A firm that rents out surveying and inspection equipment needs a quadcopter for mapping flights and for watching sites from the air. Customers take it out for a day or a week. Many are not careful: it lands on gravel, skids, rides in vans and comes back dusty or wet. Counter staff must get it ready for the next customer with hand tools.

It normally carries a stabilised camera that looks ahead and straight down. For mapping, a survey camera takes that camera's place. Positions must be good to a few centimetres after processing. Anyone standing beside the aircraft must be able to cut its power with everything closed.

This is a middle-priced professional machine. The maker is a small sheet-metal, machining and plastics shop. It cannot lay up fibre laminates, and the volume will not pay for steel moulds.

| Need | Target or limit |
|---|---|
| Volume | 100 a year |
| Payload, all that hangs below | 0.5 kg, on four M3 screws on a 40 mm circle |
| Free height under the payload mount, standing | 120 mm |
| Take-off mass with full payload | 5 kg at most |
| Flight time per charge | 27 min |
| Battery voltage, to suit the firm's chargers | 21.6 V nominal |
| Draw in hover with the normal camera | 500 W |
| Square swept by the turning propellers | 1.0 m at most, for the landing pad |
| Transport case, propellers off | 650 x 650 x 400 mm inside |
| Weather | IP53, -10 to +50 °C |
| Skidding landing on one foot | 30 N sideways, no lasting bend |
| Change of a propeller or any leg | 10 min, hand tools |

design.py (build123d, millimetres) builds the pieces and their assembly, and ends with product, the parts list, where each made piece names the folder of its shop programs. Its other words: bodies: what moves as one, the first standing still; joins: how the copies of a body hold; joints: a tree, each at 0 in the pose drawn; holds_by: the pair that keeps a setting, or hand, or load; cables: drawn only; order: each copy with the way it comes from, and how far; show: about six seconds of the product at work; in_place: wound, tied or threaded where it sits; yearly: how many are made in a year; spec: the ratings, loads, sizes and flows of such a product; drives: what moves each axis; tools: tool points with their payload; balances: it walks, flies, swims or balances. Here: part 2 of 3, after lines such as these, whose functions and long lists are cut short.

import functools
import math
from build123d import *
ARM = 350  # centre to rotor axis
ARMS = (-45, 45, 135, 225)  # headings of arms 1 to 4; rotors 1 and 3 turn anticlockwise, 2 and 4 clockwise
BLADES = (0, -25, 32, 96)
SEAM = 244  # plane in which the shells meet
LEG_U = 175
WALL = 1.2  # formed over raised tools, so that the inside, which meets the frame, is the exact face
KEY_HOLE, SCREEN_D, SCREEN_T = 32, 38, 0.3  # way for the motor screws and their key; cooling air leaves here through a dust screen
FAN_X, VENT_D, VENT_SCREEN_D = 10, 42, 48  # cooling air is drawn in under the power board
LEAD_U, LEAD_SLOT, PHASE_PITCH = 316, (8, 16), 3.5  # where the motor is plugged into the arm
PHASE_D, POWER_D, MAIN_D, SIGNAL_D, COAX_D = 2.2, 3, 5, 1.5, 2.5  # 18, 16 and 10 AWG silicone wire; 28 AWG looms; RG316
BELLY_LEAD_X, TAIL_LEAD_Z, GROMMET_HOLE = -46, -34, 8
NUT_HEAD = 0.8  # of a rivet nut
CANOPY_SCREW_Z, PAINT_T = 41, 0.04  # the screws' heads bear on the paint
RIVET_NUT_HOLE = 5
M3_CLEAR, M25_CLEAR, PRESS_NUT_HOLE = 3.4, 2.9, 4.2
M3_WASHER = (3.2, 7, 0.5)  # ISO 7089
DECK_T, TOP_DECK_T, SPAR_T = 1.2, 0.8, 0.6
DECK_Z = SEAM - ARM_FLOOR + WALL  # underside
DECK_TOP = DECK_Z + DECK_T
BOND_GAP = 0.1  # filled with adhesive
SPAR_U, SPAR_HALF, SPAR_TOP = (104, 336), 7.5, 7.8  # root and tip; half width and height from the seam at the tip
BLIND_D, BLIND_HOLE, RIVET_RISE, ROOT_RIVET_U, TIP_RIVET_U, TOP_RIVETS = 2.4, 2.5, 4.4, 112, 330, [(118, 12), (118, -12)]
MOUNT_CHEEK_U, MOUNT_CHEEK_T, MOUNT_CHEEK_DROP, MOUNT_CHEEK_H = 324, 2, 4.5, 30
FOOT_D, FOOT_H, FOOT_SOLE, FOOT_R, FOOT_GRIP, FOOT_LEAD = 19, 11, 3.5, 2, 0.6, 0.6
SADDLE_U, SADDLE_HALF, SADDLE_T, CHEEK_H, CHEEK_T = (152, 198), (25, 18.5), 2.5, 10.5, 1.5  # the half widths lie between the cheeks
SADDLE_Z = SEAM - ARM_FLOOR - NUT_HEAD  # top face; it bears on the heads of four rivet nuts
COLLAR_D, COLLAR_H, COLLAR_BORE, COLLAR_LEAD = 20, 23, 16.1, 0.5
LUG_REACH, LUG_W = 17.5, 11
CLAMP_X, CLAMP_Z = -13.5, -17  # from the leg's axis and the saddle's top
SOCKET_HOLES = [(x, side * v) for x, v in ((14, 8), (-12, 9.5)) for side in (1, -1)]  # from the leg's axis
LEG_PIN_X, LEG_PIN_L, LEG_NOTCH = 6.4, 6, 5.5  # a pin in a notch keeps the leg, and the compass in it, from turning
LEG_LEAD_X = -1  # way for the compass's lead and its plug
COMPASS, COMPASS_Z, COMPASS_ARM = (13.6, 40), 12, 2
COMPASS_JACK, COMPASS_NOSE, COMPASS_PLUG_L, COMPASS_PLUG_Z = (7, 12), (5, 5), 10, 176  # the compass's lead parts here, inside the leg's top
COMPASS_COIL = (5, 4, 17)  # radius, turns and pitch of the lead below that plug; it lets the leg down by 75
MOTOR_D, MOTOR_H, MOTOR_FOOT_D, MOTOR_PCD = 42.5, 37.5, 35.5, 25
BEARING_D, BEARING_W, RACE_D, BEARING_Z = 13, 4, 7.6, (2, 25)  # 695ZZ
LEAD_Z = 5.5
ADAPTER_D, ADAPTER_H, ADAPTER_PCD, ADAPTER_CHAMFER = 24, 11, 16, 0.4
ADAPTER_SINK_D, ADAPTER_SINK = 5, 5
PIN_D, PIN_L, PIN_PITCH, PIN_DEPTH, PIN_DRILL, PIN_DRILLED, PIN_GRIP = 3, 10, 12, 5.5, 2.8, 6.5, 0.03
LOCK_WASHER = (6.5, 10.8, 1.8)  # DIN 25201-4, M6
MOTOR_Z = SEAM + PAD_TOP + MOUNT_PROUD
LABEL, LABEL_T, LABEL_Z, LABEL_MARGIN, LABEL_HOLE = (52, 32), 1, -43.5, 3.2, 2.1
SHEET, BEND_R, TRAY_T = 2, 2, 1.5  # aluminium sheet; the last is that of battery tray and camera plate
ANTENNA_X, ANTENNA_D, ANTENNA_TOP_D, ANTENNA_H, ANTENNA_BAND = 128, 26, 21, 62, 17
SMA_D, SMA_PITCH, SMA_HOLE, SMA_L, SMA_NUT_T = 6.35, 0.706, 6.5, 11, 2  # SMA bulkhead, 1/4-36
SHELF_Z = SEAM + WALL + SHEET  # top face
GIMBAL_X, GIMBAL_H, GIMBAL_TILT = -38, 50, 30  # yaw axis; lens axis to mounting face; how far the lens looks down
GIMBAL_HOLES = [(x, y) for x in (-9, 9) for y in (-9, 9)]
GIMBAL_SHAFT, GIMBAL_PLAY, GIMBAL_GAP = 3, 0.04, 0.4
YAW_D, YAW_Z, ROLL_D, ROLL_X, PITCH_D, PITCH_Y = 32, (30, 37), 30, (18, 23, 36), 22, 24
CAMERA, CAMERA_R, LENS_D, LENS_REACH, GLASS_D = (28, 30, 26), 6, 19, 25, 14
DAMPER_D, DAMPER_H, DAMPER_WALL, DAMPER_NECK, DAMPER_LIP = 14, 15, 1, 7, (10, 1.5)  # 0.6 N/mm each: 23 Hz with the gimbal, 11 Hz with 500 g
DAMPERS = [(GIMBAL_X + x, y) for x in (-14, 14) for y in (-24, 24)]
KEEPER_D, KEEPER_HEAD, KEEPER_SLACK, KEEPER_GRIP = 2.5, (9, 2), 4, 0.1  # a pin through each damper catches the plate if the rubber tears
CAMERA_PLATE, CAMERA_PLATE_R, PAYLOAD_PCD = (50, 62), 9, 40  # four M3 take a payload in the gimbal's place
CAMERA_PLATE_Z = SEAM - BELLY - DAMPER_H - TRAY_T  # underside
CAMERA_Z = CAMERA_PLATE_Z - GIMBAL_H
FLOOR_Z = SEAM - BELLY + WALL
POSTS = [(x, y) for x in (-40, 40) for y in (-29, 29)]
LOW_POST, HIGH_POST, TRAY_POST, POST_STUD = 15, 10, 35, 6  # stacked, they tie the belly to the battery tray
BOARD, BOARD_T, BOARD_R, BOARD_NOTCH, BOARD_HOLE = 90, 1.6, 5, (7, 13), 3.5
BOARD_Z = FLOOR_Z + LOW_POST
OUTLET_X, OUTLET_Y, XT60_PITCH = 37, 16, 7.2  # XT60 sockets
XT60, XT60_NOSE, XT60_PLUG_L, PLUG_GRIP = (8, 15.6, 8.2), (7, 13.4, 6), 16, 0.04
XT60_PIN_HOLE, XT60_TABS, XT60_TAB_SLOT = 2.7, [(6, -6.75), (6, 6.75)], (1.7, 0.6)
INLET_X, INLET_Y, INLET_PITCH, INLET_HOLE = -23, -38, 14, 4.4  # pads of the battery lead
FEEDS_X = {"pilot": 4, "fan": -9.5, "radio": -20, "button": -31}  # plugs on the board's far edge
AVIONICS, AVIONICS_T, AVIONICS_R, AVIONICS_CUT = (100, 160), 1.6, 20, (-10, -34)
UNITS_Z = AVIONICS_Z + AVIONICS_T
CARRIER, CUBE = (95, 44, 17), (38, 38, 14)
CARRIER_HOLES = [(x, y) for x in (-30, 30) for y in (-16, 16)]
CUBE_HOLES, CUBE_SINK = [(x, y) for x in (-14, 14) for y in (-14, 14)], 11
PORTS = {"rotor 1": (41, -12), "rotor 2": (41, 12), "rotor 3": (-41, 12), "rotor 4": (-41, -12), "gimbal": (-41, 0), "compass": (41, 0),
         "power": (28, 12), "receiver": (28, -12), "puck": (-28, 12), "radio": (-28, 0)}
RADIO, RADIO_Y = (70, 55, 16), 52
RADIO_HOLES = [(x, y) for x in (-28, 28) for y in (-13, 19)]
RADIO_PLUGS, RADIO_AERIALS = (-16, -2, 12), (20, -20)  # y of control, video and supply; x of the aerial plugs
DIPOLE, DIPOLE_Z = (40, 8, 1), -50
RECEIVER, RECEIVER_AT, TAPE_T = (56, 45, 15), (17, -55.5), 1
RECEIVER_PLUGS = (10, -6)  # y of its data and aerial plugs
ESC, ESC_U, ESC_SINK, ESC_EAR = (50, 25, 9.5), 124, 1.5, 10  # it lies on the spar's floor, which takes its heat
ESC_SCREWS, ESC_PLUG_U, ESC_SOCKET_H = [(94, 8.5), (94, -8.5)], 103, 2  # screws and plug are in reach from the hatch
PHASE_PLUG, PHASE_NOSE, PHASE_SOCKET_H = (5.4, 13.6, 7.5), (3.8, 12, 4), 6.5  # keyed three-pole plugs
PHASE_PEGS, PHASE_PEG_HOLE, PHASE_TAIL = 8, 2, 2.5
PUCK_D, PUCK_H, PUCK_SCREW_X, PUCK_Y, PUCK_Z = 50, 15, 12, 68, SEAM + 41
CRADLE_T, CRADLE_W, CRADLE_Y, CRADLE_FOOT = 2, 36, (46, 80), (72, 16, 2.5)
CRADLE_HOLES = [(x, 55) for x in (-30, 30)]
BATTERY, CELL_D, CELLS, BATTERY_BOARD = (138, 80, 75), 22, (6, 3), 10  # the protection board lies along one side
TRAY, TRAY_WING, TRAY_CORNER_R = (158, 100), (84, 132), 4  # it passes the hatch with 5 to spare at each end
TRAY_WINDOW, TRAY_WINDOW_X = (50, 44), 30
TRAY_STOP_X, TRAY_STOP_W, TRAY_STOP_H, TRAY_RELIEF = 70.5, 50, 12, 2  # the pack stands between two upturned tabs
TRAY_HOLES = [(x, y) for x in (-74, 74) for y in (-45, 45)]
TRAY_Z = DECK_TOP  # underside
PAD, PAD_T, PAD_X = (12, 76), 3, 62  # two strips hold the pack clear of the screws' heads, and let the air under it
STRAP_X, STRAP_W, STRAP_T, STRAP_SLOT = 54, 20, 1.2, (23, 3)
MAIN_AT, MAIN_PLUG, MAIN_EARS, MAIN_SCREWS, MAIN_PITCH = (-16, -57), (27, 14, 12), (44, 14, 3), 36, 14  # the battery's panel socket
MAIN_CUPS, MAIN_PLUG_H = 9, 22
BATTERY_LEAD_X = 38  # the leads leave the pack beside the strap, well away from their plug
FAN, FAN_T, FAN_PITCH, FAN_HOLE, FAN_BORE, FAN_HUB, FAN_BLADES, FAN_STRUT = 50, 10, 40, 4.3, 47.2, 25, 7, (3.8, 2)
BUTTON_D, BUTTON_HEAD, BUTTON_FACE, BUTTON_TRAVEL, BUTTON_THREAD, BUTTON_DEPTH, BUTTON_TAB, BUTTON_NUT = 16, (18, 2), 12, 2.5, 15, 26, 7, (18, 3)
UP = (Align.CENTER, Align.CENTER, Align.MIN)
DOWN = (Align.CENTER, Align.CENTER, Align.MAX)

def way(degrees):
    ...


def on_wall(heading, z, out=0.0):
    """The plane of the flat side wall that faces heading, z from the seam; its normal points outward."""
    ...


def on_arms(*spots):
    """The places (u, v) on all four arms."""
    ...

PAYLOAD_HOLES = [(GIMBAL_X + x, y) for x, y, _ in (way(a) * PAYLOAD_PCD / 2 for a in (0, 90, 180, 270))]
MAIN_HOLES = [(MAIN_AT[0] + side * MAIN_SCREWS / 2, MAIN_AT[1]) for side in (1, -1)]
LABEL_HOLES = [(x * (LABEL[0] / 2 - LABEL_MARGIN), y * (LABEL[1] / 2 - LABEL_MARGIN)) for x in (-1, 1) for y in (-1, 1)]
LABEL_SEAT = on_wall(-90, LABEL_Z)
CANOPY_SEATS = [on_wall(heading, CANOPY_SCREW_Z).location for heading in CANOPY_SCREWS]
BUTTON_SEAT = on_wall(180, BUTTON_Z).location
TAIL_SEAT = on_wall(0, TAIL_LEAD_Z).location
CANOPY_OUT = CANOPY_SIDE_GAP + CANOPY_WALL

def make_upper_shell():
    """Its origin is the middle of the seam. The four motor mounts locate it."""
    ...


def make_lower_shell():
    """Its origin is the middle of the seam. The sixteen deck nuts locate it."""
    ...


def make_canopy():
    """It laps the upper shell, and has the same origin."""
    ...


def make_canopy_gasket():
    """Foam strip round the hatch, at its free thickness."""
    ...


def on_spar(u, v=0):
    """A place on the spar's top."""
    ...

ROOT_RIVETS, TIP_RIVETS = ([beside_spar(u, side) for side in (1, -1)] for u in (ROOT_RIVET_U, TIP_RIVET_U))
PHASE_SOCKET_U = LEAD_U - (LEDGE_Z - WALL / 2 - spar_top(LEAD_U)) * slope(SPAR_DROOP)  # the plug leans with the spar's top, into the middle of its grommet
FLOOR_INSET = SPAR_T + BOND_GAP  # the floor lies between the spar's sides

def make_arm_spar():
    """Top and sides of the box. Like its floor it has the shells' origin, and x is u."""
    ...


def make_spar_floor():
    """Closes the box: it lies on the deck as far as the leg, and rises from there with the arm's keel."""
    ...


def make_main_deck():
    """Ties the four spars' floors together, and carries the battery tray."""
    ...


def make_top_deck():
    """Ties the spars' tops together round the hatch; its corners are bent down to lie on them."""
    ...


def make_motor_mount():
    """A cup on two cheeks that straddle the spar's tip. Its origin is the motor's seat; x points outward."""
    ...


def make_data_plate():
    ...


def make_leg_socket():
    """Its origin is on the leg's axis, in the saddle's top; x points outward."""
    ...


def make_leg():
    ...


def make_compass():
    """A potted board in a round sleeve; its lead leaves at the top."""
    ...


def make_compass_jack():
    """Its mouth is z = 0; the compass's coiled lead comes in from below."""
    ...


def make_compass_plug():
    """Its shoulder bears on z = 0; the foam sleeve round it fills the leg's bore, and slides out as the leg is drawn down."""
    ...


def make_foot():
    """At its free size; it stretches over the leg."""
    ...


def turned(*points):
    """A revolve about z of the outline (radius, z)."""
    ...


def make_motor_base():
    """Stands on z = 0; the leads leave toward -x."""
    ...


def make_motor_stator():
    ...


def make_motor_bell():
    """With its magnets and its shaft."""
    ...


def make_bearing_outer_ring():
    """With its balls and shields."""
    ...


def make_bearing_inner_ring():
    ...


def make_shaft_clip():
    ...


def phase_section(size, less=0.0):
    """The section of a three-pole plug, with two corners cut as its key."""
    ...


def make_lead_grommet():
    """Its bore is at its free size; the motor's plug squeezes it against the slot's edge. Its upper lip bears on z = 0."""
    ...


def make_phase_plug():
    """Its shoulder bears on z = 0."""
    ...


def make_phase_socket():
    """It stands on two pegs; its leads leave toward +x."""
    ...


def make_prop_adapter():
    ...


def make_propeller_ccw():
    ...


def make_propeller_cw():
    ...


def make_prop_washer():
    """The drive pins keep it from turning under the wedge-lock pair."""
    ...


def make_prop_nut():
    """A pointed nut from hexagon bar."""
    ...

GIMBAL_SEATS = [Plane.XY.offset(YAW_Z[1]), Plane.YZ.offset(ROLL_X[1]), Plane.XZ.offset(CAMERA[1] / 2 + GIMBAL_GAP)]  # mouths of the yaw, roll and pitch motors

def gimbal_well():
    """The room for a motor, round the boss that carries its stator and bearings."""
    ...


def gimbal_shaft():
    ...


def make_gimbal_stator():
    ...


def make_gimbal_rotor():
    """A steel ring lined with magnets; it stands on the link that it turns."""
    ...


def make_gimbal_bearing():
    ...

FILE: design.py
def make_gimbal_yaw_arm():
    """From the yaw motor's rotor down to the roll motor's stator."""
    back, top = ROLL_X[2] - 2, YAW_Z[1] - GIMBAL_GAP
    with BuildPart() as arm:
        with BuildSketch(Plane.XZ):
            with BuildLine():
                FilletPolyline((0, top - 1), (back, top - 1), (back, 0), radius=17)
                FilletPolyline((0, YAW_Z[0] + 0.5), (back - 8, YAW_Z[0] + 0.5), (back - 8, 0), radius=11)
                Line((0, top - 1), (0, YAW_Z[0] + 0.5))
                Line((back, 0), (back - 8, 0))
            make_face()
        extrude(amount=8, both=True)
        fillet(arm.faces().filter_by(Plane.XZ).edges().filter_by(lambda e: e.length > 10), 1.5)
        with Locations((0, 0, YAW_Z[0])):
            Cylinder(YAW_D / 2 - 1.5, top - YAW_Z[0], align=UP)
        add(GIMBAL_SEATS[0] * gimbal_shaft())
        with BuildPart(GIMBAL_SEATS[1]) as motor:
            Cylinder(ROLL_D / 2, ROLL_X[2] - ROLL_X[1], align=UP)
            fillet(motor.edges().sort_by(Axis.X)[-1], 5)
        add(GIMBAL_SEATS[1] * gimbal_well(), mode=Mode.SUBTRACT)
    return arm.part


def make_gimbal_roll_arm():
    """From the roll motor's rotor round to the pitch motor's stator."""
    back, side = ROLL_X[1] - GIMBAL_GAP, -CAMERA[1] / 2 - GIMBAL_GAP
    with BuildPart() as arm:
        with BuildSketch():
            with BuildLine():
                FilletPolyline((back - 0.3, 0), (back - 0.3, 1 - PITCH_Y), (0, 1 - PITCH_Y), radius=9)
                FilletPolyline((ROLL_X[0] + 0.3, 0), (ROLL_X[0] + 0.3, 5 - PITCH_Y), (0, 5 - PITCH_Y), radius=5)
                Line((back - 0.3, 0), (ROLL_X[0] + 0.3, 0))
                Line((0, 1 - PITCH_Y), (0, 5 - PITCH_Y))
            make_face()
        extrude(amount=8, both=True)
        fillet(arm.faces().filter_by(Plane.XY).edges().filter_by(lambda e: e.length > 5), 1.2)
        with Locations(Plane.YZ.offset(ROLL_X[0])):
            Cylinder(ROLL_D / 2 - 1.5, back - ROLL_X[0], align=UP)
        add(GIMBAL_SEATS[1] * gimbal_shaft())
        with BuildPart(GIMBAL_SEATS[2]) as motor:
            Cylinder(PITCH_D / 2, PITCH_Y + side, align=UP)
            fillet(motor.edges().sort_by(Axis.Y)[0], 2.5)
        add(GIMBAL_SEATS[2] * gimbal_well(), mode=Mode.SUBTRACT)
    return arm.part


def make_gimbal_camera():
    """It looks toward -x."""
    with BuildPart() as camera:
        Box(*CAMERA)
        fillet(camera.edges().filter_by(Axis.Y), CAMERA_R)
        fillet(camera.faces().filter_by(Plane.XZ).edges(), 2)
        with Locations(Plane.YZ.offset(-LENS_REACH)):
            Cylinder(LENS_D / 2, LENS_REACH, align=UP)
            chamfer(camera.edges().sort_by(Axis.X)[0], 1)
            Cylinder(GLASS_D / 2, 3, align=UP, mode=Mode.SUBTRACT)
        add(GIMBAL_SEATS[2] * gimbal_shaft())
    return camera.part


def make_gimbal_lens():
    with BuildPart() as lens:
        with Locations(Plane.YZ.offset(1.5 - LENS_REACH)):
            Cylinder(GLASS_D / 2, 1.5, align=UP)
    return lens.part


def make_camera_plate():
    """Its origin is under the aircraft's centre."""
    with BuildPart() as plate:
        with BuildSketch():
            with Locations((GIMBAL_X, 0)):
                RectangleRounded(*CAMERA_PLATE, CAMERA_PLATE_R)
            for d, spots in ((DAMPER_NECK, DAMPERS), (PRESS_NUT_HOLE, PAYLOAD_HOLES), (M25_CLEAR, [(GIMBAL_X + x, y) for x, y in GIMBAL_HOLES]), (GROMMET_HOLE, [(BELLY_LEAD_X, 0)])):
                with Locations(spots):
                    Circle(d / 2, mode=Mode.SUBTRACT)
        extrude(amount=TRAY_T)
    return plate.part


DAMPER_END = TRAY_T + DAMPER_LIP[1]  # how far neck and lip stand beyond each shoulder
KEEPER_L = DAMPER_H + 2 * DAMPER_END + KEEPER_SLACK + KEEPER_HEAD[1]


def make_damper():
    """A hollow silicone ball that is buttoned into both plates; its lower shoulder is z = 0."""
    lip, neck, bore, grip, wall = DAMPER_LIP[0] / 2, DAMPER_NECK / 2, DAMPER_NECK / 2 - 1.5, (KEEPER_D - KEEPER_GRIP) / 2, DAMPER_WALL
    top = DAMPER_H + DAMPER_END
    with BuildPart() as damper:
        with BuildSketch(Plane.XZ):
            with BuildLine():
                Polyline((lip - wall, wall), (bore, wall), (bore, -DAMPER_END), (lip, -DAMPER_END), (lip, -TRAY_T), (neck, -TRAY_T), (neck, 0), (lip, 0))
                ThreePointArc((lip, 0), (DAMPER_D / 2, DAMPER_H / 2), (lip, DAMPER_H))
                Polyline((lip, DAMPER_H), (neck, DAMPER_H), (neck, DAMPER_H + TRAY_T), (lip, DAMPER_H + TRAY_T), (lip, top), (grip, top), (grip, DAMPER_H - wall), (lip - wall, DAMPER_H - wall))
                ThreePointArc((lip - wall, DAMPER_H - wall), (DAMPER_D / 2 - wall, DAMPER_H / 2), (lip - wall, wall))
            make_face()
        revolve(axis=Axis.Z)
    return damper.part


def make_damper_pin():
    """Its head bears on z = 0."""
    head, high = KEEPER_HEAD
    return turned((0, -KEEPER_L), (KEEPER_D / 2 - 0.3, -KEEPER_L), (KEEPER_D / 2, 0.3 - KEEPER_L), (KEEPER_D / 2, 0), (head / 2, 0), (head / 2, high / 2), (0, high / 2))


def make_damper_cap():
    return washer_blank(KEEPER_D - PLUG_GRIP, *KEEPER_HEAD)


# ---------------------------------------------------------------- power and avionics
OUTLETS = [Pos(x * OUTLET_X, y * OUTLET_Y) * Rot(0, 0, 90 - 90 * x) for x, y in ((1, -1), (1, 1), (-1, 1), (-1, -1))]  # for arms 1 to 4
INLETS = [(INLET_X + side * INLET_PITCH / 2, INLET_Y) for side in (1, -1)]  # plus, minus


def board_outline():
    with BuildSketch() as outline:
        RectangleRounded(BOARD, BOARD, BOARD_R)
        with Locations((-BOARD / 2, 0)):  # way for the gimbal's leads
            RectangleRounded(2 * BOARD_NOTCH[0], BOARD_NOTCH[1], 1.5, mode=Mode.SUBTRACT)
    return outline.sketch


def make_power_board():
    with BuildPart() as board:
        with BuildSketch():
            add(board_outline())
            with Locations(POSTS):
                Circle(BOARD_HOLE / 2, mode=Mode.SUBTRACT)
            with Locations(INLETS):
                Circle(INLET_HOLE / 2, mode=Mode.SUBTRACT)
            with Locations([outlet * Pos(0, side * XT60_PITCH / 2) for outlet in OUTLETS for side in (1, -1)]):
                Circle(XT60_PIN_HOLE / 2, mode=Mode.SUBTRACT)
            with Locations([outlet * Pos(tab) for outlet in OUTLETS for tab in XT60_TABS]):
                SlotOverall(*XT60_TAB_SLOT, mode=Mode.SUBTRACT)
        extrude(amount=BOARD_T)
    return board.part


def keyed(length, width, high, start):
    """The section of an XT plug, with two corners cut as its key, from x = start along +x."""
    with BuildPart() as body:
        with Locations((start + length / 2, 0, 0)):
            Box(length, width, high)
        chamfer(body.edges().filter_by(Axis.X).group_by(Axis.Y)[-1], high / 4)
    return body.part


def make_outlet_socket():
    """XT60PW-F; its origin is between its pins, on the board's top."""
    with BuildPart() as socket:
        with Locations((XT60[0] / 2 - 1, 0, 0)):
            Box(XT60[0] + 2, XT60[1], XT60[2], align=UP)
        with Locations((0, 0, XT60[2] / 2)):
            add(keyed(*XT60_NOSE, XT60[0]))
        with GridLocations(0, XT60_PITCH, 1, 2):
            Cylinder(XT60_PIN_HOLE / 2 - 0.1, BOARD_T + 1, align=DOWN)
        with Locations(XT60_TABS):
            Box(1, 0.4, BOARD_T + 1, align=DOWN)
    return socket.part


def make_outlet_plug():
    """XT60-M; its origin is its mouth."""
    with BuildPart() as plug:
        add(keyed(XT60_PLUG_L, *XT60[1:], 0))
        add(keyed(XT60_NOSE[0], *(size - PLUG_GRIP for size in XT60_NOSE[1:]), 0), mode=Mode.SUBTRACT)
    return plug.part


def make_avionics_shelf():
    with BuildPart() as shelf:
        with BuildSketch() as outline:
            RectangleRounded(*AVIONICS, AVIONICS_R)
            with Locations(AVIONICS_CUT):  # way for the battery lead
                RectangleRounded(*AVIONICS, 5, align=Align.MAX, mode=Mode.SUBTRACT)
            with Locations((-AVIONICS[0] / 2, 0)):  # way for the gimbal's leads
                RectangleRounded(2 * BOARD_NOTCH[0], BOARD_NOTCH[1], 3, mode=Mode.SUBTRACT)
            with Locations(POSTS):
                Circle(M3_CLEAR / 2, mode=Mode.SUBTRACT)
            with Locations(*CARRIER_HOLES, *[(x, RADIO_Y + y) for x, y in RADIO_HOLES]):
                Circle(M25_CLEAR / 2, mode=Mode.SUBTRACT)
        extrude(outline.sketch, amount=AVIONICS_T)
    return shelf.part


def make_flight_controller_carrier():
    with BuildPart() as carrier:
        Box(*CARRIER, align=UP)
        fillet(carrier.edges().filter_by(Axis.Z), 4)
        chamfer(carrier.faces().sort_by(Axis.Z)[-1].edges(), 1)
        with Locations([(x, y, CARRIER[2]) for x, y in PORTS.values()]):  # JST GH plugs
            Box(4, 9, 1.5, align=UP)
        with Locations(CARRIER_HOLES):
            Cylinder(1.25, 5, align=UP, mode=Mode.SUBTRACT)
        with Locations([Pos(x, y) * Rot(180, 0, 0) for x, y in CUBE_HOLES]):
            CounterBoreHole(M25_CLEAR / 2, ADAPTER_SINK_D / 2, CUBE_SINK)
    return carrier.part


def make_flight_controller_cube():
    with BuildPart() as cube:
        Box(*CUBE, align=UP)
        chamfer(cube.edges().filter_by(Axis.Z), 3)
        chamfer(cube.faces().sort_by(Axis.Z)[-1].edges(), 1)
        with Locations(CUBE_HOLES):
            Cylinder(1.25, 5, align=UP, mode=Mode.SUBTRACT)
    return cube.part


def make_radio():
    with BuildPart() as radio:
        Box(*RADIO, align=UP)
        fillet(radio.edges().filter_by(Axis.Z), 4)
        with Locations((0, 0, RADIO[2])):  # cooling fins
            with GridLocations(0, 5, 1, 9):
                Box(RADIO[0] - 12, 2.5, 2.5, align=DOWN, mode=Mode.SUBTRACT)
        with Locations([(-RADIO[0] / 2, y, RADIO[2] / 2) for y in RADIO_PLUGS]):
            Box(3, 9, 4)
        with Locations([Pos(x, RADIO[1] / 2, RADIO[2] / 2) * Rot(90, 0, 0) for x in RADIO_AERIALS]):  # MMCX aerial plugs
            Cylinder(1.8, 3)
        with Locations(RADIO_HOLES):
            Cylinder(1.25, 5, align=UP, mode=Mode.SUBTRACT)
    return radio.part


def make_radio_antenna():
    with BuildPart() as dipole:
        with BuildSketch():
            RectangleRounded(*DIPOLE[:2], 1.5)
        extrude(amount=DIPOLE[2])
        Box(4, 4, 3, align=UP)  # the lead's solder joint
    return dipole.part


def make_ppk_receiver():
    with BuildPart() as receiver:
        Box(*RECEIVER, align=UP)
        fillet(receiver.edges().filter_by(Axis.Z), 7)
        chamfer(receiver.faces().sort_by(Axis.Z)[-1].edges(), 1.5)
        with Locations((RECEIVER[0] / 2, RECEIVER_PLUGS[0], RECEIVER[2] / 2)):  # JST GH plug
            Box(3, 8, 4)
        with Locations(Pos(RECEIVER[0] / 2, RECEIVER_PLUGS[1], RECEIVER[2] / 2) * Rot(0, 90, 0)):  # MCX aerial plug
            Cylinder(2.5, 3)
    return receiver.part


def make_receiver_pad():
    with BuildPart() as pad:
        with BuildSketch():
            RectangleRounded(RECEIVER[0] - 6, RECEIVER[1] - 6, 5)
        extrude(amount=TAPE_T)
    return pad.part


def make_speed_controller():
    """A board on an aluminium heat spreader with one wide ear. Supply and throttle come in between the ear's two screws; the phases' socket looks up."""
    with BuildPart() as controller:
        Box(*ESC, align=UP)
        fillet(controller.edges().filter_by(Axis.X).group_by(Axis.Z)[-1], 2)
        with Locations((-ESC[0] / 2, 0)):
            Box(ESC_EAR, ESC[1], ESC_SINK, align=(Align.MAX, Align.CENTER, Align.MIN))
        with Locations([(u - ESC_U, v) for u, v in ESC_SCREWS]):
            Hole(M3_CLEAR / 2)
        with Locations((5, 0, ESC[2])):  # cooling fins
            with GridLocations(0, 3, 1, 6):
                Box(30, 1.5, 1.5, align=DOWN, mode=Mode.SUBTRACT)
        with Locations([Pos(ESC[0] / 2, y, ESC[2] / 2) * Rot(0, 90, 0) for y in (-8.2, 8.2)]):  # capacitors
            Cylinder(3.15, 6)
        mouth = Pos(ESC_PLUG_U - ESC_U, 0, ESC[2] + ESC_SOCKET_H)
        extrude(mouth * phase_section(PHASE_PLUG), amount=-ESC_SOCKET_H)
        extrude(mouth * phase_section(PHASE_NOSE), amount=-PHASE_NOSE[2], mode=Mode.SUBTRACT)
    return controller.part


def make_fan_frame():
    """The air leaves through the struts, at z = 0."""
    with BuildPart() as frame:
        with BuildSketch():
            RectangleRounded(FAN, FAN, 4.2)
            Circle(FAN_BORE / 2, mode=Mode.SUBTRACT)
            with GridLocations(FAN_PITCH, FAN_PITCH, 2, 2):
                Circle(FAN_HOLE / 2, mode=Mode.SUBTRACT)
        extrude(amount=FAN_T)
        with BuildSketch():
            Circle(FAN_HUB / 2)
            with PolarLocations((FAN_HUB + FAN_BORE) / 4, 3, -90):
                Rectangle((FAN_BORE - FAN_HUB) / 2 + 2, FAN_STRUT[0])
        extrude(amount=FAN_STRUT[1])
    return frame.part


def make_fan_rotor():
    low, high, tip = FAN_STRUT[1] + 0.4, FAN_T - 0.5, FAN_BORE / 2 - 0.7
    with BuildPart() as blade:
        for r, lean in ((FAN_HUB / 2 - 1.5, 48), (tip + 2, 28)):
            half = 0.42 * (high - low) / way(lean).Y
            with BuildSketch(Plane((r, 0, (low + high) / 2), (0, way(lean).X, way(lean).Y), (1, 0, 0))):
                with BuildLine():
                    ThreePointArc((-half, 0), (0, 0.14 * half + 0.8), (half, 0))
                    ThreePointArc((half, 0), (0, 0.14 * half), (-half, 0))
                make_face()
        loft()
        Cylinder(tip, 2 * FAN_T, mode=Mode.INTERSECT)
    with BuildPart() as rotor:
        with Locations((0, 0, low)):
            Cylinder(FAN_HUB / 2, high - low, align=UP)
        fillet(rotor.edges().sort_by(Axis.Z)[-1], 1)
        with PolarLocations(0, FAN_BLADES):
            add(blade.part)
    return rotor.part


def make_button_body():
    """Its head bears on z = 0."""
    head, high, barrel, well = BUTTON_HEAD[0] / 2, BUTTON_HEAD[1], BUTTON_D / 2, BUTTON_FACE / 2 + 0.1
    floor = high - 2 * BUTTON_TRAVEL
    with BuildPart() as body:
        add(turned((0, floor), (well, floor), (well, high), (head - 0.8, high), (head, high - 0.8), (head, 0), (barrel, 0), (barrel, -BUTTON_THREAD), (barrel - 1, -BUTTON_THREAD),
                   (barrel - 1, -BUTTON_DEPTH), (0, -BUTTON_DEPTH)))
        with Locations((0, 0, -BUTTON_DEPTH)):  # tabs of the contact and the lamp
            with PolarLocations(4, 4):
                Box(0.5, 2.8, BUTTON_TAB, align=DOWN)
    return body.part


def make_power_button():
    with BuildPart() as button:
        with Locations((0, 0, BUTTON_HEAD[1] - BUTTON_TRAVEL)):
            Cylinder(BUTTON_FACE / 2, BUTTON_TRAVEL + 0.3, align=UP)
        fillet(button.edges().sort_by(Axis.Z)[-1], 0.25)
    return button.part


def make_button_nut():
    return hexagon(*BUTTON_NUT, BUTTON_D)


def make_navigation_puck():
    with BuildPart() as puck:
        Cylinder(PUCK_D / 2, PUCK_H, align=UP)
        fillet(puck.edges().sort_by(Axis.Z)[-1], 5)
        with GridLocations(2 * PUCK_SCREW_X, 0, 2, 1):
            Cylinder(1.25, 5, align=UP, mode=Mode.SUBTRACT)
    return puck.part


def make_puck_cradle():
    """Stands on the tray's far wing and holds the puck up under the dome; its origin is on the tray's top, on the aircraft's axis."""
    back, front = CRADLE_Y
    top, corner = PUCK_Z - TRAY_Z - TRAY_T, (Align.CENTER, Align.MIN, Align.MIN)
    with BuildPart() as cradle:
        with Locations((0, back, 0)):
            Box(*CRADLE_FOOT, align=corner)
            Box(CRADLE_W, CRADLE_T, top, align=corner)
        with Locations((0, back, top - CRADLE_T)):
            Box(CRADLE_W, front - back, CRADLE_T, align=corner)
        with BuildSketch(Plane.YZ):
            Polygon((back, 0), (back + CRADLE_FOOT[1], 0), (back + CRADLE_FOOT[1], top / 2), (front, top - CRADLE_T), (back, top - CRADLE_T), align=None)
        extrude(amount=CRADLE_T / 2, both=True)
        with Locations(CRADLE_HOLES):
            Hole(M3_CLEAR / 2, 2 * CRADLE_FOOT[2])
        with Locations([(side * PUCK_SCREW_X, PUCK_Y, top) for side in (1, -1)]):
            Hole(M25_CLEAR / 2, CRADLE_T)
    return cradle.part


def make_helical_antenna():
    """Its origin is the mouth of its SMA plug."""
    r, top = ANTENNA_D / 2, ANTENNA_TOP_D / 2
    return turned((SMA_D / 2, 0), (5, 0), (5, 2), (r - 2, 2), (r, 4), (r, ANTENNA_BAND), (r + 0.5, ANTENNA_BAND), (r + 0.5, ANTENNA_BAND + 1.5), (r - 0.3, ANTENNA_BAND + 2),
                  (top, ANTENNA_H - 0.8), (top - 0.8, ANTENNA_H), (3, ANTENNA_H), (2.5, ANTENNA_H - 0.8), (0, ANTENNA_H - 0.8), (0, 6), (SMA_D / 2, 6))


def make_antenna_jack():
    """SMA bulkhead jack; its flange bears on z = 0."""
    with BuildPart() as jack:
        Cylinder(SMA_D / 2, SMA_L, align=UP)
        with BuildSketch():
            RegularPolygon(4, 6, major_radius=False)
        extrude(amount=-2)
        Cylinder(2, 8, align=DOWN)
    return jack.part


def make_antenna_nut():
    return hexagon(8, SMA_NUT_T, SMA_D)

def tray_floor():
    """The flat of the tray, notched where its two tabs rise."""
    with BuildSketch() as floor:
        RectangleRounded(*TRAY, TRAY_CORNER_R)
        RectangleRounded(*TRAY_WING, TRAY_CORNER_R)
        with GridLocations(TRAY[0], 0, 2, 1):
            RectangleRounded(TRAY[0] - 2 * (TRAY_STOP_X - TRAY_T - TRAY_RELIEF), TRAY_STOP_W + 2 * TRAY_RELIEF, 0.8, mode=Mode.SUBTRACT)
        with GridLocations(2 * STRAP_X, BATTERY[1] + STRAP_SLOT[1], 2, 2):
            RectangleRounded(*STRAP_SLOT, 1, mode=Mode.SUBTRACT)
        with GridLocations(2 * TRAY_WINDOW_X, 0, 2, 1):
            RectangleRounded(*TRAY_WINDOW, 8, mode=Mode.SUBTRACT)
        with Locations((MAIN_AT[0], MAIN_AT[1] + MAIN_PLUG[1] / 2)):  # open, so that the socket goes in and out with its leads on
            RectangleRounded(MAIN_PLUG[0] - 2, MAIN_PLUG[0], 1.5, align=(Align.CENTER, Align.MAX), mode=Mode.SUBTRACT)
        for d, spots in ((M3_CLEAR, [*TRAY_HOLES, *POSTS]), (PRESS_NUT_HOLE, [*MAIN_HOLES, *CRADLE_HOLES])):
            with Locations(spots):
                Circle(d / 2, mode=Mode.SUBTRACT)
    return floor.sketch


def make_battery_tray():
    """Lies flat across the deck's well; its origin is the middle of its underside."""
    foot, inner, outer = TRAY_STOP_X - TRAY_T - TRAY_RELIEF, TRAY_STOP_X, TRAY_STOP_X + TRAY_T
    with BuildPart() as tray:
        extrude(tray_floor(), amount=TRAY_T)
        with BuildSketch(Plane.XZ) as tab:
            Polygon((foot, 0), (outer, 0), (outer, TRAY_STOP_H), (inner, TRAY_STOP_H), (inner, TRAY_T), (foot, TRAY_T), align=None)
            fillet(tab.vertices().sort_by_distance((inner, TRAY_T, 0))[0], TRAY_T)
            fillet(tab.vertices().sort_by_distance((outer, 0, 0))[0], 2 * TRAY_T)
            mirror(about=Plane.YZ)
        extrude(amount=TRAY_STOP_W / 2, both=True)
        fillet(tray.edges().filter_by(Axis.X).group_by(Axis.Z)[-1], TRAY_CORNER_R)
    return tray.part


def make_battery_pad():
    with BuildPart() as pad:
        with BuildSketch():
            RectangleRounded(*PAD, 3)
        extrude(amount=PAD_T)
    return pad.part


def make_battery():
    """18 cells upright between two end plates, with the protection board along the near side, in a shrink sleeve."""
    with BuildPart() as pack:
        with BuildSketch():
            with Locations((0, BATTERY_BOARD / 2)):
                Rectangle(CELLS[0] * CELL_D - 8, CELLS[1] * CELL_D - 8)
                with GridLocations(CELL_D, CELL_D, *CELLS):
                    Circle(CELL_D / 2 - 0.3)
            with Locations((0, -BATTERY[1] / 2)):
                RectangleRounded(BATTERY[0] - CELL_D, 2 * BATTERY_BOARD, 2, align=(Align.CENTER, Align.MIN))
        extrude(amount=BATTERY[2])
        with BuildSketch(Plane.XY, Plane.XY.offset(BATTERY[2] - 8)):
            RectangleRounded(*BATTERY[:2], 5)
        extrude(amount=8)
    return pack.part


def make_battery_strap():
    """Round the battery and the tray; its origin is under the tray."""
    tall = TRAY_T + PAD_T + BATTERY[2]
    with BuildPart() as strap:
        with BuildSketch(Plane.YZ):
            with Locations((0, tall / 2)):
                RectangleRounded(BATTERY[1] + 2 * STRAP_T, tall + 2 * STRAP_T, STRAP_T + 0.2)
                RectangleRounded(BATTERY[1], tall, 0.2, mode=Mode.SUBTRACT)
        extrude(amount=STRAP_W / 2, both=True)
        with Locations((0, BATTERY[1] / 2 + 2.5, 0.7 * tall)):  # buckle
            Box(STRAP_W + 6, 4, 12)
    return strap.part


def main_section(less):
    with BuildSketch() as outline:
        Rectangle(MAIN_PLUG[0] - less, MAIN_PLUG[1] - less)
        chamfer(outline.vertices().group_by(Axis.X)[0], 3)
    return outline.sketch


def make_battery_socket():
    """Its ears bear on z = 0."""
    with BuildPart() as socket:
        with BuildSketch():
            SlotOverall(*MAIN_EARS[:2])
            with GridLocations(MAIN_SCREWS, 0, 2, 1):
                Circle(M3_CLEAR / 2, mode=Mode.SUBTRACT)
        extrude(amount=MAIN_EARS[2])
        extrude(main_section(0), amount=MAIN_PLUG[2])
        extrude(main_section(2).translate((0, 0, MAIN_EARS[2])), amount=MAIN_PLUG[2], mode=Mode.SUBTRACT)
        with GridLocations(MAIN_PITCH, 0, 2, 1):
            Cylinder(4.5, MAIN_CUPS, align=DOWN)
    return socket.part


def make_battery_plug():
    """Its shoulder bears on z = 0."""
    with BuildPart() as plug:
        extrude(main_section(0), amount=MAIN_PLUG_H)
        extrude(main_section(2 - PLUG_GRIP), amount=MAIN_EARS[2] + 0.5 - MAIN_PLUG[2])
    return plug.part


# ---------------------------------------------------------------- standard parts
def hexagon(flats, length, bore):
    with BuildPart() as body:
        with BuildSketch():
            RegularPolygon(flats / 2, 6, major_radius=False)
            Circle(bore / 2, mode=Mode.SUBTRACT)
        extrude(amount=length)
    return body.part


def button_screw(d, length):
    """ISO 7380."""
    head, high, key = {2.5: (4.7, 1.4, 1.5), 3: (5.7, 1.65, 2)}[d]
    with BuildPart() as screw:
        with BuildSketch(Plane.XZ):
            with BuildLine():
                Polyline((0.2 * head, high), (0, high), (0, -length), (0.38 * d, -length), (d / 2, 0.12 * d - length), (d / 2, 0), (head / 2, 0), (head / 2, 0.15 * high))
                RadiusArc((head / 2, 0.15 * high), (0.2 * head, high), -0.55 * head)
            make_face()
        revolve(axis=Axis.Z)
        with BuildSketch(Plane.XY.offset(high)):
            RegularPolygon(key / 2, 6, major_radius=False)
        extrude(amount=-0.65 * high, mode=Mode.SUBTRACT)
    return screw.part


def cap_screw(d, length):
    """ISO 4762."""
    head, key = {2.5: (4.5, 2), 3: (5.5, 2.5)}[d]
    with BuildPart() as screw:
        add(turned((0, -length), (0.38 * d, -length), (d / 2, 0.12 * d - length), (d / 2, 0), (head / 2, 0), (head / 2, 0.9 * d), (head / 2 - 0.08 * d, d), (0, d)))
        with BuildSketch(Plane.XY.offset(d)):
            RegularPolygon(key / 2, 6, major_radius=False)
        extrude(amount=-0.55 * d, mode=Mode.SUBTRACT)
    return screw.part


def make_motor_screw():
    return cap_screw(3, 8)


def make_adapter_screw():
    return cap_screw(2.5, 10)


def make_clamp_screw():
    return button_screw(3, 16)


def make_fan_screw():
    return button_screw(3, 16)


def make_socket_screw():
    return button_screw(3, 10)


def make_post_screw():
    return button_screw(3, 8)


def make_canopy_screw():
    return button_screw(3, 10)


def make_shelf_screw():
    return button_screw(3, 10)


def make_bracket_screw():
    return button_screw(3, 8)


def make_plate_screw():
    return button_screw(3, 6)


def make_unit_screw():
    return button_screw(2.5, 6)


def make_lock_nut():
    with BuildPart() as nut:
        add(hexagon(5.5, 2.4, 3))
        add(turned((1.5, 2.4), (2.6, 2.4), (2.6, 3.5), (2.2, 4), (1.5, 4)))
    return nut.part


def washer_blank(bore, outside, thick):
    return turned((bore / 2, 0), (outside / 2, 0), (outside / 2, thick), (bore / 2, thick))


def make_shelf_washer():
    return washer_blank(*M3_WASHER)


def make_lock_washer():
    return washer_blank(*LOCK_WASHER)


def make_press_nut():
    return turned((1.5, -0.9), (PRESS_NUT_HOLE / 2, -0.9), (PRESS_NUT_HOLE / 2, 0), (3.15, 0), (3.15, 1.5), (1.5, 1.5))


DECK_GRIP = WALL + DECK_T + SPAR_T


def rivet_nut(grip, length, closed):
    """M3, as set, with its neck folded behind the wall; its head bears on z = 0."""
    r = RIVET_NUT_HOLE / 2
    end = [(0, -length), (0, 1 - length), (1.5, 1 - length)] if closed else [(1.5, -length)]
    return turned((1.85, NUT_HEAD), (4, NUT_HEAD), (4, 0), (r, 0), (r, -grip), (3.4, -grip), (3.4, -grip - 1), (r - 0.05, -grip - 1), (r - 0.05, -length), *end, (1.5, -grip - 1), (1.85, -grip - 1))


def make_rivet_nut():
    return rivet_nut(WALL, 9.5, True)


def make_deck_nut():
    """Set through shell, deck and spar floor."""
    return rivet_nut(DECK_GRIP, 8.5, False)


def blind_rivet(grip):
    r = BLIND_D / 2
    return turned((0, 0.3), (0.8, 0.3), (0.8, 1), (1.6, 0.8), (2.5, 0.35), (2.5, 0), (r, 0), (r, -grip), (1.75, -grip), (1.75, -grip - 1), (r, -grip - BLIND_D), (0, -grip - BLIND_D))


def make_spar_rivet():
    return blind_rivet(TOP_DECK_T + SPAR_T)


def make_mount_rivet():
    return blind_rivet(MOUNT_CHEEK_T + BOND_GAP + FLOOR_INSET + SPAR_T)


def make_rivet():
    grip = LABEL_T + WALL
    with BuildPart() as rivet:
        with BuildSketch(Plane.XZ):
            with BuildLine():
                Polyline((1.75, 0), (1, 0), (1, -grip), (1.75, -grip))
                TangentArc((0, -grip - 1.2), (1.75, -grip), tangent=(1, 0))
                Line((0, -grip - 1.2), (0, 1.2))
                TangentArc((0, 1.2), (1.75, 0), tangent=(1, 0))
            make_face()
        revolve(axis=Axis.Z)
    return rivet.part


def dowel(length):
    return turned((0, 0), (PIN_D / 2 - 0.2, 0), (PIN_D / 2, 0.4), (PIN_D / 2, length - 0.4), (PIN_D / 2 - 0.2, length), (0, length))


def make_drive_pin():
    return dowel(PIN_L)


def make_leg_pin():
    return dowel(LEG_PIN_L)


def standoff(length, stud):
    """With a stud at its top, or tapped at both ends."""
    flats = 5.5
    with BuildPart() as post:
        Cylinder(0.59 * flats, length, align=UP)
        chamfer(post.edges().filter_by(GeomType.CIRCLE), 0.08 * flats)
        with BuildSketch():
            RegularPolygon(flats / 2, 6, major_radius=False, rotation=30)
        extrude(amount=length, mode=Mode.INTERSECT)
        Hole(1.5, POST_STUD + 1)
        with Locations((0, 0, length)):
            if stud:
                Cylinder(1.5, POST_STUD, align=UP)
            else:
                Hole(1.5, POST_STUD + 1)
    return post.part


def make_low_standoff():
    return standoff(LOW_POST, True)


def make_high_standoff():
    return standoff(HIGH_POST, True)


def make_tray_standoff():
    return standoff(TRAY_POST, False)


def grommet(bore, grip=WALL, lip=1.5):
    r = GROMMET_HOLE / 2
    return turned((bore / 2, lip), (r + 1, lip), (r + 1.5, lip - 0.5), (r + 1.5, 0), (r, 0), (r, -grip), (r + 1.5, -grip), (r + 1.5, 0.5 - grip - lip), (r + 1, -grip - lip), (bore / 2, -grip - lip))


def make_leg_grommet():
    """Through spar floor, deck and shell; the leg socket presses on its lip."""
    return grommet(2, DECK_GRIP, 1)


def make_tail_grommet():
    return grommet(COAX_D)


def make_belly_grommet():
    """The gimbal's three leads fill it, and slide in it as the dampers work."""
    return grommet(4.5)


def dust_screen(d):
    with BuildPart() as screen:
        Cylinder(d / 2, SCREEN_T, align=DOWN)
    return screen.part


def make_vent_screen():
    return dust_screen(SCREEN_D)


def make_inlet_screen():
    return dust_screen(VENT_SCREEN_D)


# ---------------------------------------------------------------- places
FLIP = Rot(180, 0, 0)
AIRFRAME = Pos(0, 0, SEAM)
ON_ARM = [Rot(0, 0, heading) for heading in ARMS]
MOTORS = [arm * Pos(ARM, 0, MOTOR_Z) for arm in ON_ARM]
ROTORS = [Pos(motor.position) * Rot(0, 0, angle) for motor, angle in zip(MOTORS, BLADES)]
HUBS = [rotor * Pos(0, 0, MOTOR_H + ADAPTER_H) for rotor in ROTORS]
SPARS = [AIRFRAME * arm for arm in ON_ARM]
PHASE_SEAT = on_spar(PHASE_SOCKET_U)
ESC_Z = DECK_TOP + SPAR_T  # underside
ESC_MOUTH = Pos(ESC_PLUG_U, 0, ESC_Z + ESC[2] + ESC_SOCKET_H)
SOCKETS = [arm * Pos(LEG_U, 0, SADDLE_Z) for arm in ON_ARM]
CLAMPS = [socket * Pos(CLAMP_X, 0, CLAMP_Z) * Rot(90, 0, 0) for socket in SOCKETS]
GIMBAL = Pos(GIMBAL_X, 0, CAMERA_Z)
LENS = GIMBAL * Rot(0, -GIMBAL_TILT, 0)
BOARD_TOP = Pos(0, 0, BOARD_Z + BOARD_T)
TRAY_TOP = Pos(0, 0, TRAY_Z + TRAY_T)
MAIN_SEAT = TRAY_TOP * Pos(MAIN_AT)
FAN_SEAT = Pos(FAN_X, 0, FLOOR_Z + FAN_T) * FLIP
BUTTON = AIRFRAME * BUTTON_SEAT
DIPOLES = [AIRFRAME * on_wall(heading, DIPOLE_Z, -WALL).location * FLIP for heading in (90, 180)]


EAST, WEST, NORTH, SOUTH, RISE, FALL = (1, 0, 0), (-1, 0, 0), (0, 1, 0), (0, -1, 0), (0, 0, 1), (0, 0, -1)
ESC_IN, ESC_LEAD_Z = ESC_U - ESC[0] / 2, ESC_Z + ESC[2] / 2
PORT_Z, PLUG_Z = UNITS_Z + CARRIER[2] + 1.5, BOARD_Z + BOARD_T + 2.1
LOOM_Z = PORT_Z + 8  # leads cross under the tray at this height
RADIO_Z, RECEIVER_Z = UNITS_Z + RADIO[2] / 2, UNITS_Z + TAPE_T + RECEIVER[2] / 2
GIMBAL_PLUG_Z = CAMERA_PLATE_Z + 3
RED, BLACK = "red plastic", "black rubber"


def lead(d, finish, *points, place=Location()):
    """A cable through (point, direction) pairs."""
    turn = Rot(*place.orientation)
    return {"d": d, "finish": finish, "through": [["airframe", list((place * Pos(p)).position), list((turn * Pos(w)).position.normalized())] for p, w in points]}


def port(name):
    return (*PORTS[name], PORT_Z), FALL


def phase_leads(arm, v):
    """The motor's own lead to its plug, and the harness from that socket round the spar's tip and through the spar to the speed controller."""
    plug, tail = ((AIRFRAME * PHASE_SEAT * Pos(x, v, z)).position for x, z in ((0, PHASE_SOCKET_H + PHASE_PLUG[2]), (PHASE_PLUG[0] / 2 + 1, PHASE_TAIL)))
    end = (ESC_MOUTH * Pos(0, v, PHASE_PLUG[2])).position
    bend, close, turn, low = 3 * PHASE_D, math.copysign(PHASE_D + 0.1, v) if v else 0, SPAR_U[1] + 2, SEAM + 0.6
    return [lead(PHASE_D, BLACK, ((ARM - MOTOR_D / 2 - 1, v, MOTOR_Z + LEAD_Z), WEST), (plug, FALL), place=arm),
            lead(PHASE_D, BLACK, (tail, EAST), ((turn, close, low + 2 * bend), EAST), ((turn + bend, close, low + bend), FALL), ((turn, close, low), WEST),
                 ((LEG_U, close, low), WEST), (end + Vector(bend, 0, bend), WEST), (end, FALL), place=arm)]


def quarter(k, points):
    """Points of arm 2's quarter, mirrored into that of arm k + 1."""
    x, y = ((1, -1), (1, 1), (-1, 1), (-1, -1))[k]
    return [tuple((x * a, y * b, c) for a, b, c in pair) for pair in points]


def root(u, v, z):
    return (*tuple(way(45) * u + way(135) * v)[:2], z)


def power_lead(k, side, finish):
    """From a speed controller down the deck's well to its plug on the power board."""
    end, v, low = OUTLET_X + XT60[0] + XT60_PLUG_L, side * 1.7, BOARD_Z + BOARD_T + XT60[2] / 2
    return lead(POWER_D, finish, *quarter(k, [(root(ESC_IN, v, ESC_LEAD_Z - 0.5), (-1, -1, 0)), (root(ESC_IN - 9, v + 1, ESC_LEAD_Z - 0.5), (-1, -1, 0)), (root(ESC_IN - 19, v + 3, ESC_LEAD_Z - 11), FALL),
                                              ((71 + v, 42 + v, 204), (0.45, -0.75, -0.45)), ((end + 14 + v, OUTLET_Y + 6 + 2 * v, low + 9), (0, -0.6, -0.8)),
                                              ((end, OUTLET_Y + side * XT60_PITCH / 2, low), WEST)]))


def signal_lead(k):
    x, y = PORTS["rotor 2"]
    return lead(SIGNAL_D, "white plastic", *quarter(k, [(root(ESC_IN, 0, ESC_LEAD_Z + 3), (-1, -1, 0)), (root(ESC_IN - 11, 2, ESC_LEAD_Z + 3), (-1, -1, 0)), (root(ESC_IN - 23, 4, ESC_LEAD_Z - 8), FALL),
                                                        ((48, 45, LOOM_Z), (-0.1, -1, 0)), ((x + 5, y + 11, LOOM_Z), (-0.2, -1, 0)), ((x, y, PORT_Z), FALL)]))


def compass_leads():
    """From the compass to its plug, in a coil that lets the leg down; and from there along the spar beside the speed controller's plug, and down the deck's well."""
    u, level = LEG_U + LEG_LEAD_X, SEAM - 3
    r, turns, pitch = COMPASS_COIL
    start, end = COMPASS_Z + COMPASS[1], COMPASS_PLUG_Z - COMPASS_JACK[1]
    low = (start + end - turns * pitch) / 2
    coil = [(way(45 * n) * r + Vector(0, 0, low + pitch * n / 8), way(45 * n + 90) + Vector(0, 0, pitch / (2 * math.pi * r))) for n in range(8 * turns + 1)]
    return [lead(SIGNAL_D, BLACK, ((0, 0, start), RISE), *coil, ((0, 0, end), RISE), place=ON_ARM[COMPASS_ARM - 1] * Pos(LEG_U, 0, 0)),
            lead(2, BLACK, (root(LEG_U, 0, COMPASS_PLUG_Z + COMPASS_PLUG_L), RISE), (root(u, 0, SADDLE_Z - COLLAR_H), RISE), (root(u, 0, ESC_Z + 3), RISE), (root(u - 12, 5, level), (-1, -0.6, 0)),
                 (root(ESC_PLUG_U + 10, 10, level), (-1, -1, 0)), (root(ESC_IN - 8, 11, level), (-1, -1, 0)), (root(ESC_IN - 20, 12, ESC_Z + 2), FALL), ((45, 54, LOOM_Z + 3), SOUTH),
                 ((51, 12, LOOM_Z + 3), SOUTH), port("compass"))]


def main_leads(side, pad, finish):
    """From the pack along its side to its plug, with slack to pull that off; and from the socket to the board in a loop of 110, which lets the socket lie aside while the tray goes in."""
    (x, y), top = (MAIN_AT[0] + side * MAIN_PITCH / 2, MAIN_AT[1]), TRAY_Z + TRAY_T
    plug, cup, low = top + MAIN_PLUG[2] + MAIN_PLUG_H, top - MAIN_CUPS + MAIN_D / 2, BOARD_Z + BOARD_T + MAIN_D
    r, turn = (cup - low) / 2, -AVIONICS[1] / 2 + 4
    bend, rise = -y - BATTERY[1] / 2, MAIN_PITCH * (3 - side) / 2 + MAIN_D
    return [lead(MAIN_D, finish, ((BATTERY_LEAD_X, y + bend, plug + rise), SOUTH), ((BATTERY_LEAD_X - bend, y, plug + rise), WEST), ((x + rise, y, plug + rise), WEST), ((x, y, plug), FALL)),
            lead(MAIN_D, finish, ((x, y - 4.5, cup), SOUTH), ((x - 1, turn, cup), SOUTH), (((x + pad[0]) / 2, turn - r, low + r), FALL), ((pad[0], turn, low), NORTH),
                 ((*pad, BOARD_Z + BOARD_T), (0, 1, -1)))]


def wiring():
    radio_x, receiver_x, notch_x, edge = -RADIO[0] / 2 - 1.5, RECEIVER_AT[0] + RECEIVER[0] / 2 + 1.5, BOARD_NOTCH[0] - BOARD / 2, BOARD / 2
    control, video, supply = [(radio_x, RADIO_Y + y, RADIO_Z) for y in RADIO_PLUGS]
    data, aerial = [(receiver_x, RECEIVER_AT[1] + y, RECEIVER_Z) for y in RECEIVER_PLUGS]
    feeds = [(place * Pos(0, 0, 3)).position for place in DIPOLES]
    tail, outward = (AIRFRAME * TAIL_SEAT).position, on_wall(0, TAIL_LEAD_Z).z_dir
    tabs = (BUTTON * Pos(0, 4, -BUTTON_DEPTH - BUTTON_TAB)).position
    cables = [cable for arm in ON_ARM for v in (-PHASE_PITCH, 0, PHASE_PITCH) for cable in phase_leads(arm, v)]
    cables += [power_lead(k, side * (1 if k % 2 else -1), finish) for k in range(4) for side, finish in ((1, RED), (-1, BLACK))]
    cables += [signal_lead(k) for k in range(4)]
    cables += [cable for side, pad, finish in zip((1, -1), INLETS, (RED, BLACK)) for cable in main_leads(side, pad, finish)]
    return cables + [
        lead(2, RED, ((FEEDS_X["pilot"], edge, PLUG_Z), NORTH), ((22, 58, PLUG_Z + 2), EAST), ((44, 52, PLUG_Z + 2), (1, -0.4, 0)), ((55, 42, UNITS_Z + 2), RISE), ((43, 38, LOOM_Z - 6), (-0.9, -0.3, 0.3)),
             ((31, 21, LOOM_Z), (-0.3, -1, 0)), port("power")),
        lead(SIGNAL_D, RED, ((FEEDS_X["radio"], edge, PLUG_Z), NORTH), ((-40, supply[1], PLUG_Z + 1), WEST), ((-55, supply[1], UNITS_Z), RISE), ((-45, *supply[1:]), EAST), (supply, EAST)),
        *[lead(1.1, finish, ((FEEDS_X["fan"] + x, edge, PLUG_Z), NORTH), ((FEEDS_X["fan"] + x, edge + 6, PLUG_Z - 6), FALL), ((FEEDS_X["fan"] + x, edge, PLUG_Z - 12), SOUTH),
               ((FAN_X + x, FAN / 2, PLUG_Z - 12), SOUTH)) for x, finish in ((-0.7, RED), (0.7, BLACK))],
        lead(2, BLACK, (tabs, EAST), ((-62, 14, tabs.Z - 2), (0, 1, -0.4)), ((-58, 40, UNITS_Z + 2), (0.2, 1, -0.6)), ((-42, 53, PLUG_Z + 1), EAST), ((FEEDS_X["button"], edge, PLUG_Z), SOUTH)),
        lead(SIGNAL_D, RED, ((notch_x, 0, PLUG_Z), WEST), ((notch_x - 5, 0, PLUG_Z - 5), FALL), ((notch_x - 5, -6, FLOOR_Z + 8), SOUTH), ((notch_x + 1, -12, FLOOR_Z + 8), EAST),
             ((notch_x + 7, -6, FLOOR_Z + 8), NORTH), ((notch_x + 1, 0, FLOOR_Z + 8), WEST),  # a loop under the board gives the dampers their travel
             ((BELLY_LEAD_X + 1.4, 0, FLOOR_Z + 2), FALL), ((BELLY_LEAD_X + 1.4, 0, GIMBAL_PLUG_Z), FALL)),
        lead(2, BLACK, ((BELLY_LEAD_X - 0.5, 1.1, GIMBAL_PLUG_Z), RISE), ((BELLY_LEAD_X - 0.5, 1.1, FLOOR_Z + 2), RISE), ((-52, 2, UNITS_Z - 2), RISE), ((-53, 13, RADIO_Z + 1), NORTH),
             ((-52, video[1] - 11, RADIO_Z), NORTH), (video, EAST)),
        lead(SIGNAL_D, BLACK, ((BELLY_LEAD_X - 0.7, -1.2, GIMBAL_PLUG_Z), RISE), ((BELLY_LEAD_X - 0.7, -1.2, FLOOR_Z + 2), RISE), ((-52, -2, UNITS_Z - 2), RISE), ((-55, -1, PORT_Z), RISE),
             ((-48, 0, LOOM_Z - 1), EAST), port("gimbal")),
        lead(SIGNAL_D, BLACK, (control, WEST), ((-43, control[1] + 1, RADIO_Z + 8), RISE), ((-34, 30, LOOM_Z - 2), (0.1, -1, 0)), ((-33, 7, LOOM_Z - 1), (0.3, -1, 0)), port("radio")),
        lead(SIGNAL_D, BLACK, (data, EAST), ((54, data[1] + 7, RECEIVER_Z + 4), (0, 0.8, 0.6)), ((48, -22, LOOM_Z + 3), (-0.7, 0.7, 0.1)), ((36, -17, LOOM_Z + 3), (-1, 0.4, 0)), port("receiver")),
        lead(3, BLACK, ((-PUCK_D / 2, PUCK_Y, PUCK_Z + 5), WEST), ((-36, PUCK_Y + 2, PUCK_Z - 6), FALL), ((-26, PUCK_Y + 6, TRAY_Z + 5), FALL), ((-25, PUCK_Y - 5, LOOM_Z + 2), SOUTH),
             ((-27, 23, LOOM_Z + 2), SOUTH), port("puck")),
        *compass_leads(),
        lead(COAX_D, BLACK, (aerial, EAST), ((84, -42, RECEIVER_Z + 2), (0.2, 0.9, 0.1)), (tail - outward * 18 + Vector(0, -14, -3), (0.1, 1, 0.2)), (tail - outward * 6, outward), (tail + outward * 4, outward),
             ((ANTENNA_X, 0, tail.Z + 17), RISE), ((ANTENNA_X, 0, SHELF_Z - SHEET - 8), RISE)),
        lead(1.1, "grey plastic", ((RADIO_AERIALS[0], RADIO_Y + RADIO[1] / 2 + 1.5, RADIO_Z), NORTH), ((10, 91, RADIO_Z - 3), (-0.8, 0.2, -0.3)), (feeds[0], NORTH)),
        lead(1.1, "grey plastic", ((RADIO_AERIALS[1], RADIO_Y + RADIO[1] / 2 + 1.5, RADIO_Z), NORTH), ((-34, 88, RADIO_Z + 3), (-1, -0.1, 0.1)), ((-72, 70, RADIO_Z + 4), (-1, -1, 0)),
             ((-91, 12, feeds[1].Z), SOUTH), (feeds[1], WEST)),
    ]


if __name__ == "__main__":
    upper_shell, lower_shell, canopy, gasket = make_upper_shell(), make_lower_shell(), make_canopy(), make_canopy_gasket()
    spar, spar_base, mount, socket, leg, foot = make_arm_spar(), make_spar_floor(), make_motor_mount(), make_leg_socket(), make_leg(), make_foot()
    motor_base, stator, bell, clip = make_motor_base(), make_motor_stator(), make_motor_bell(), make_shaft_clip()
    outer_ring, inner_ring, lead_grommet = make_bearing_outer_ring(), make_bearing_inner_ring(), make_lead_grommet()
    adapter, ccw, cw, washer, prop_nut = make_prop_adapter(), make_propeller_ccw(), make_propeller_cw(), make_prop_washer(), make_prop_nut()
    controller, phase_socket, phase_plug, outlet, outlet_plug = make_speed_controller(), make_phase_socket(), make_phase_plug(), make_outlet_socket(), make_outlet_plug()
    damper, damper_pin, damper_cap, dipole, strap, screen = make_damper(), make_damper_pin(), make_damper_cap(), make_radio_antenna(), make_battery_strap(), make_vent_screen()
    deck_nut, lock_washer, shelf_screw, shelf_washer, fan_screw = make_deck_nut(), make_lock_washer(), make_shelf_screw(), make_shelf_washer(), make_fan_screw()
    motor_screw, adapter_screw, clamp_screw, socket_screw = make_motor_screw(), make_adapter_screw(), make_clamp_screw(), make_socket_screw()
    post_screw, canopy_screw, bracket_screw, plate_screw, unit_screw = make_post_screw(), make_canopy_screw(), make_bracket_screw(), make_plate_screw(), make_unit_screw()
    lock_nut, press_nut, rivet_nut, rivet, pin, leg_pin = make_lock_nut(), make_press_nut(), make_rivet_nut(), make_rivet(), make_drive_pin(), make_leg_pin()
    spar_rivet, mount_rivet, pad = make_spar_rivet(), make_mount_rivet(), make_battery_pad()
    low_standoff, high_standoff, tray_standoff = make_low_standoff(), make_high_standoff(), make_tray_standoff()
    gimbal_stator, gimbal_rotor, gimbal_bearing = make_gimbal_stator(), make_gimbal_rotor(), make_gimbal_bearing()
    assembly = Compound(children=[
        AIRFRAME * lower_shell,  # Lower shell-1
        AIRFRAME * upper_shell,  # Upper shell-1
        AIRFRAME * canopy,  # Canopy-1
        AIRFRAME * gasket,  # Canopy gasket-1
        *[AIRFRAME * seat * rivet_nut for seat in CANOPY_SEATS],  # Rivet nut
        *[AIRFRAME * seat * Pos(0, 0, CANOPY_OUT + PAINT_T) * canopy_screw for seat in CANOPY_SEATS],  # Canopy screw
        Pos(0, 0, DECK_Z) * make_main_deck(),  # Main deck-1
        *[Pos(0, 0, DECK_Z) * spot * FLIP * press_nut for spot in on_arms(*ESC_SCREWS)],  # Press nut
        *[Pos(x, y, DECK_Z) * FLIP * press_nut for x, y in TRAY_HOLES],  # Press nut
        *[place * spar_base for place in SPARS],  # Spar floor
        *[place * spar for place in SPARS],  # Arm spar
        *[place * seat * spar_rivet for place in SPARS for seat in ROOT_RIVETS],  # Spar rivet
        *[motor * mount for motor in MOTORS],  # Motor mount
        *[place * seat * Pos(0, 0, BOND_GAP + MOUNT_CHEEK_T) * mount_rivet for place in SPARS for seat in TIP_RIVETS],  # Mount rivet
        AIRFRAME * make_top_deck(),  # Top deck-1
        *[place * on_spar(u, v) * Pos(0, 0, TOP_DECK_T) * spar_rivet for place in SPARS for u, v in TOP_RIVETS],  # Spar rivet
        *[place * PHASE_SEAT * phase_socket for place in SPARS],  # Phase socket
        *[place * PHASE_SEAT * Pos(0, 0, PHASE_SOCKET_H) * phase_plug for place in SPARS],  # Phase plug
        AIRFRAME * LABEL_SEAT.location * make_data_plate(),  # Data plate-1
        *[AIRFRAME * LABEL_SEAT.location * Pos(x, y, LABEL_T) * rivet for x, y in LABEL_HOLES],  # Rivet
        *[place * socket for place in SOCKETS],  # Leg socket
        *[place * Pos(x, y, -SADDLE_T) * FLIP * socket_screw for place in SOCKETS for x, y in SOCKET_HOLES],  # Socket screw

        *[place * Pos(x, y, NUT_HEAD) * FLIP * deck_nut for place in SOCKETS for x, y in SOCKET_HOLES],  # Deck nut
        *[place * Pos(LEG_PIN_X, 0, -LEG_PIN_L) * leg_pin for place in SOCKETS],  # Leg pin
        *[arm * Pos(LEG_U, 0, FOOT_SOLE) * leg for arm in ON_ARM],  # Leg
        *[arm * Pos(LEG_U, 0, 0) * foot for arm in ON_ARM],  # Foot
        *[clamp * Pos(0, 0, LUG_W / 2) * clamp_screw for clamp in CLAMPS],  # Clamp screw
        ON_ARM[COMPASS_ARM - 1] * Pos(LEG_U, 0, COMPASS_Z) * make_compass(),  # Compass-1
        ON_ARM[COMPASS_ARM - 1] * Pos(LEG_U, 0, COMPASS_PLUG_Z) * make_compass_jack(),  # Compass jack-1
        ON_ARM[COMPASS_ARM - 1] * Pos(LEG_U, 0, COMPASS_PLUG_Z) * make_compass_plug(),  # Compass plug-1
        *[motor * motor_base for motor in MOTORS],  # Motor base
        *[motor * stator for motor in MOTORS],  # Motor stator
        *[motor * Pos(0, 0, z) * outer_ring for motor in MOTORS for z in BEARING_Z],  # Bearing outer ring
        *[rotor * Pos(0, 0, z) * inner_ring for rotor in ROTORS for z in BEARING_Z],  # Bearing inner ring
        *[rotor * bell for rotor in ROTORS],  # Motor bell
        *[rotor * Pos(0, 0, BEARING_Z[0] - 0.7) * clip for rotor in ROTORS],  # Shaft clip
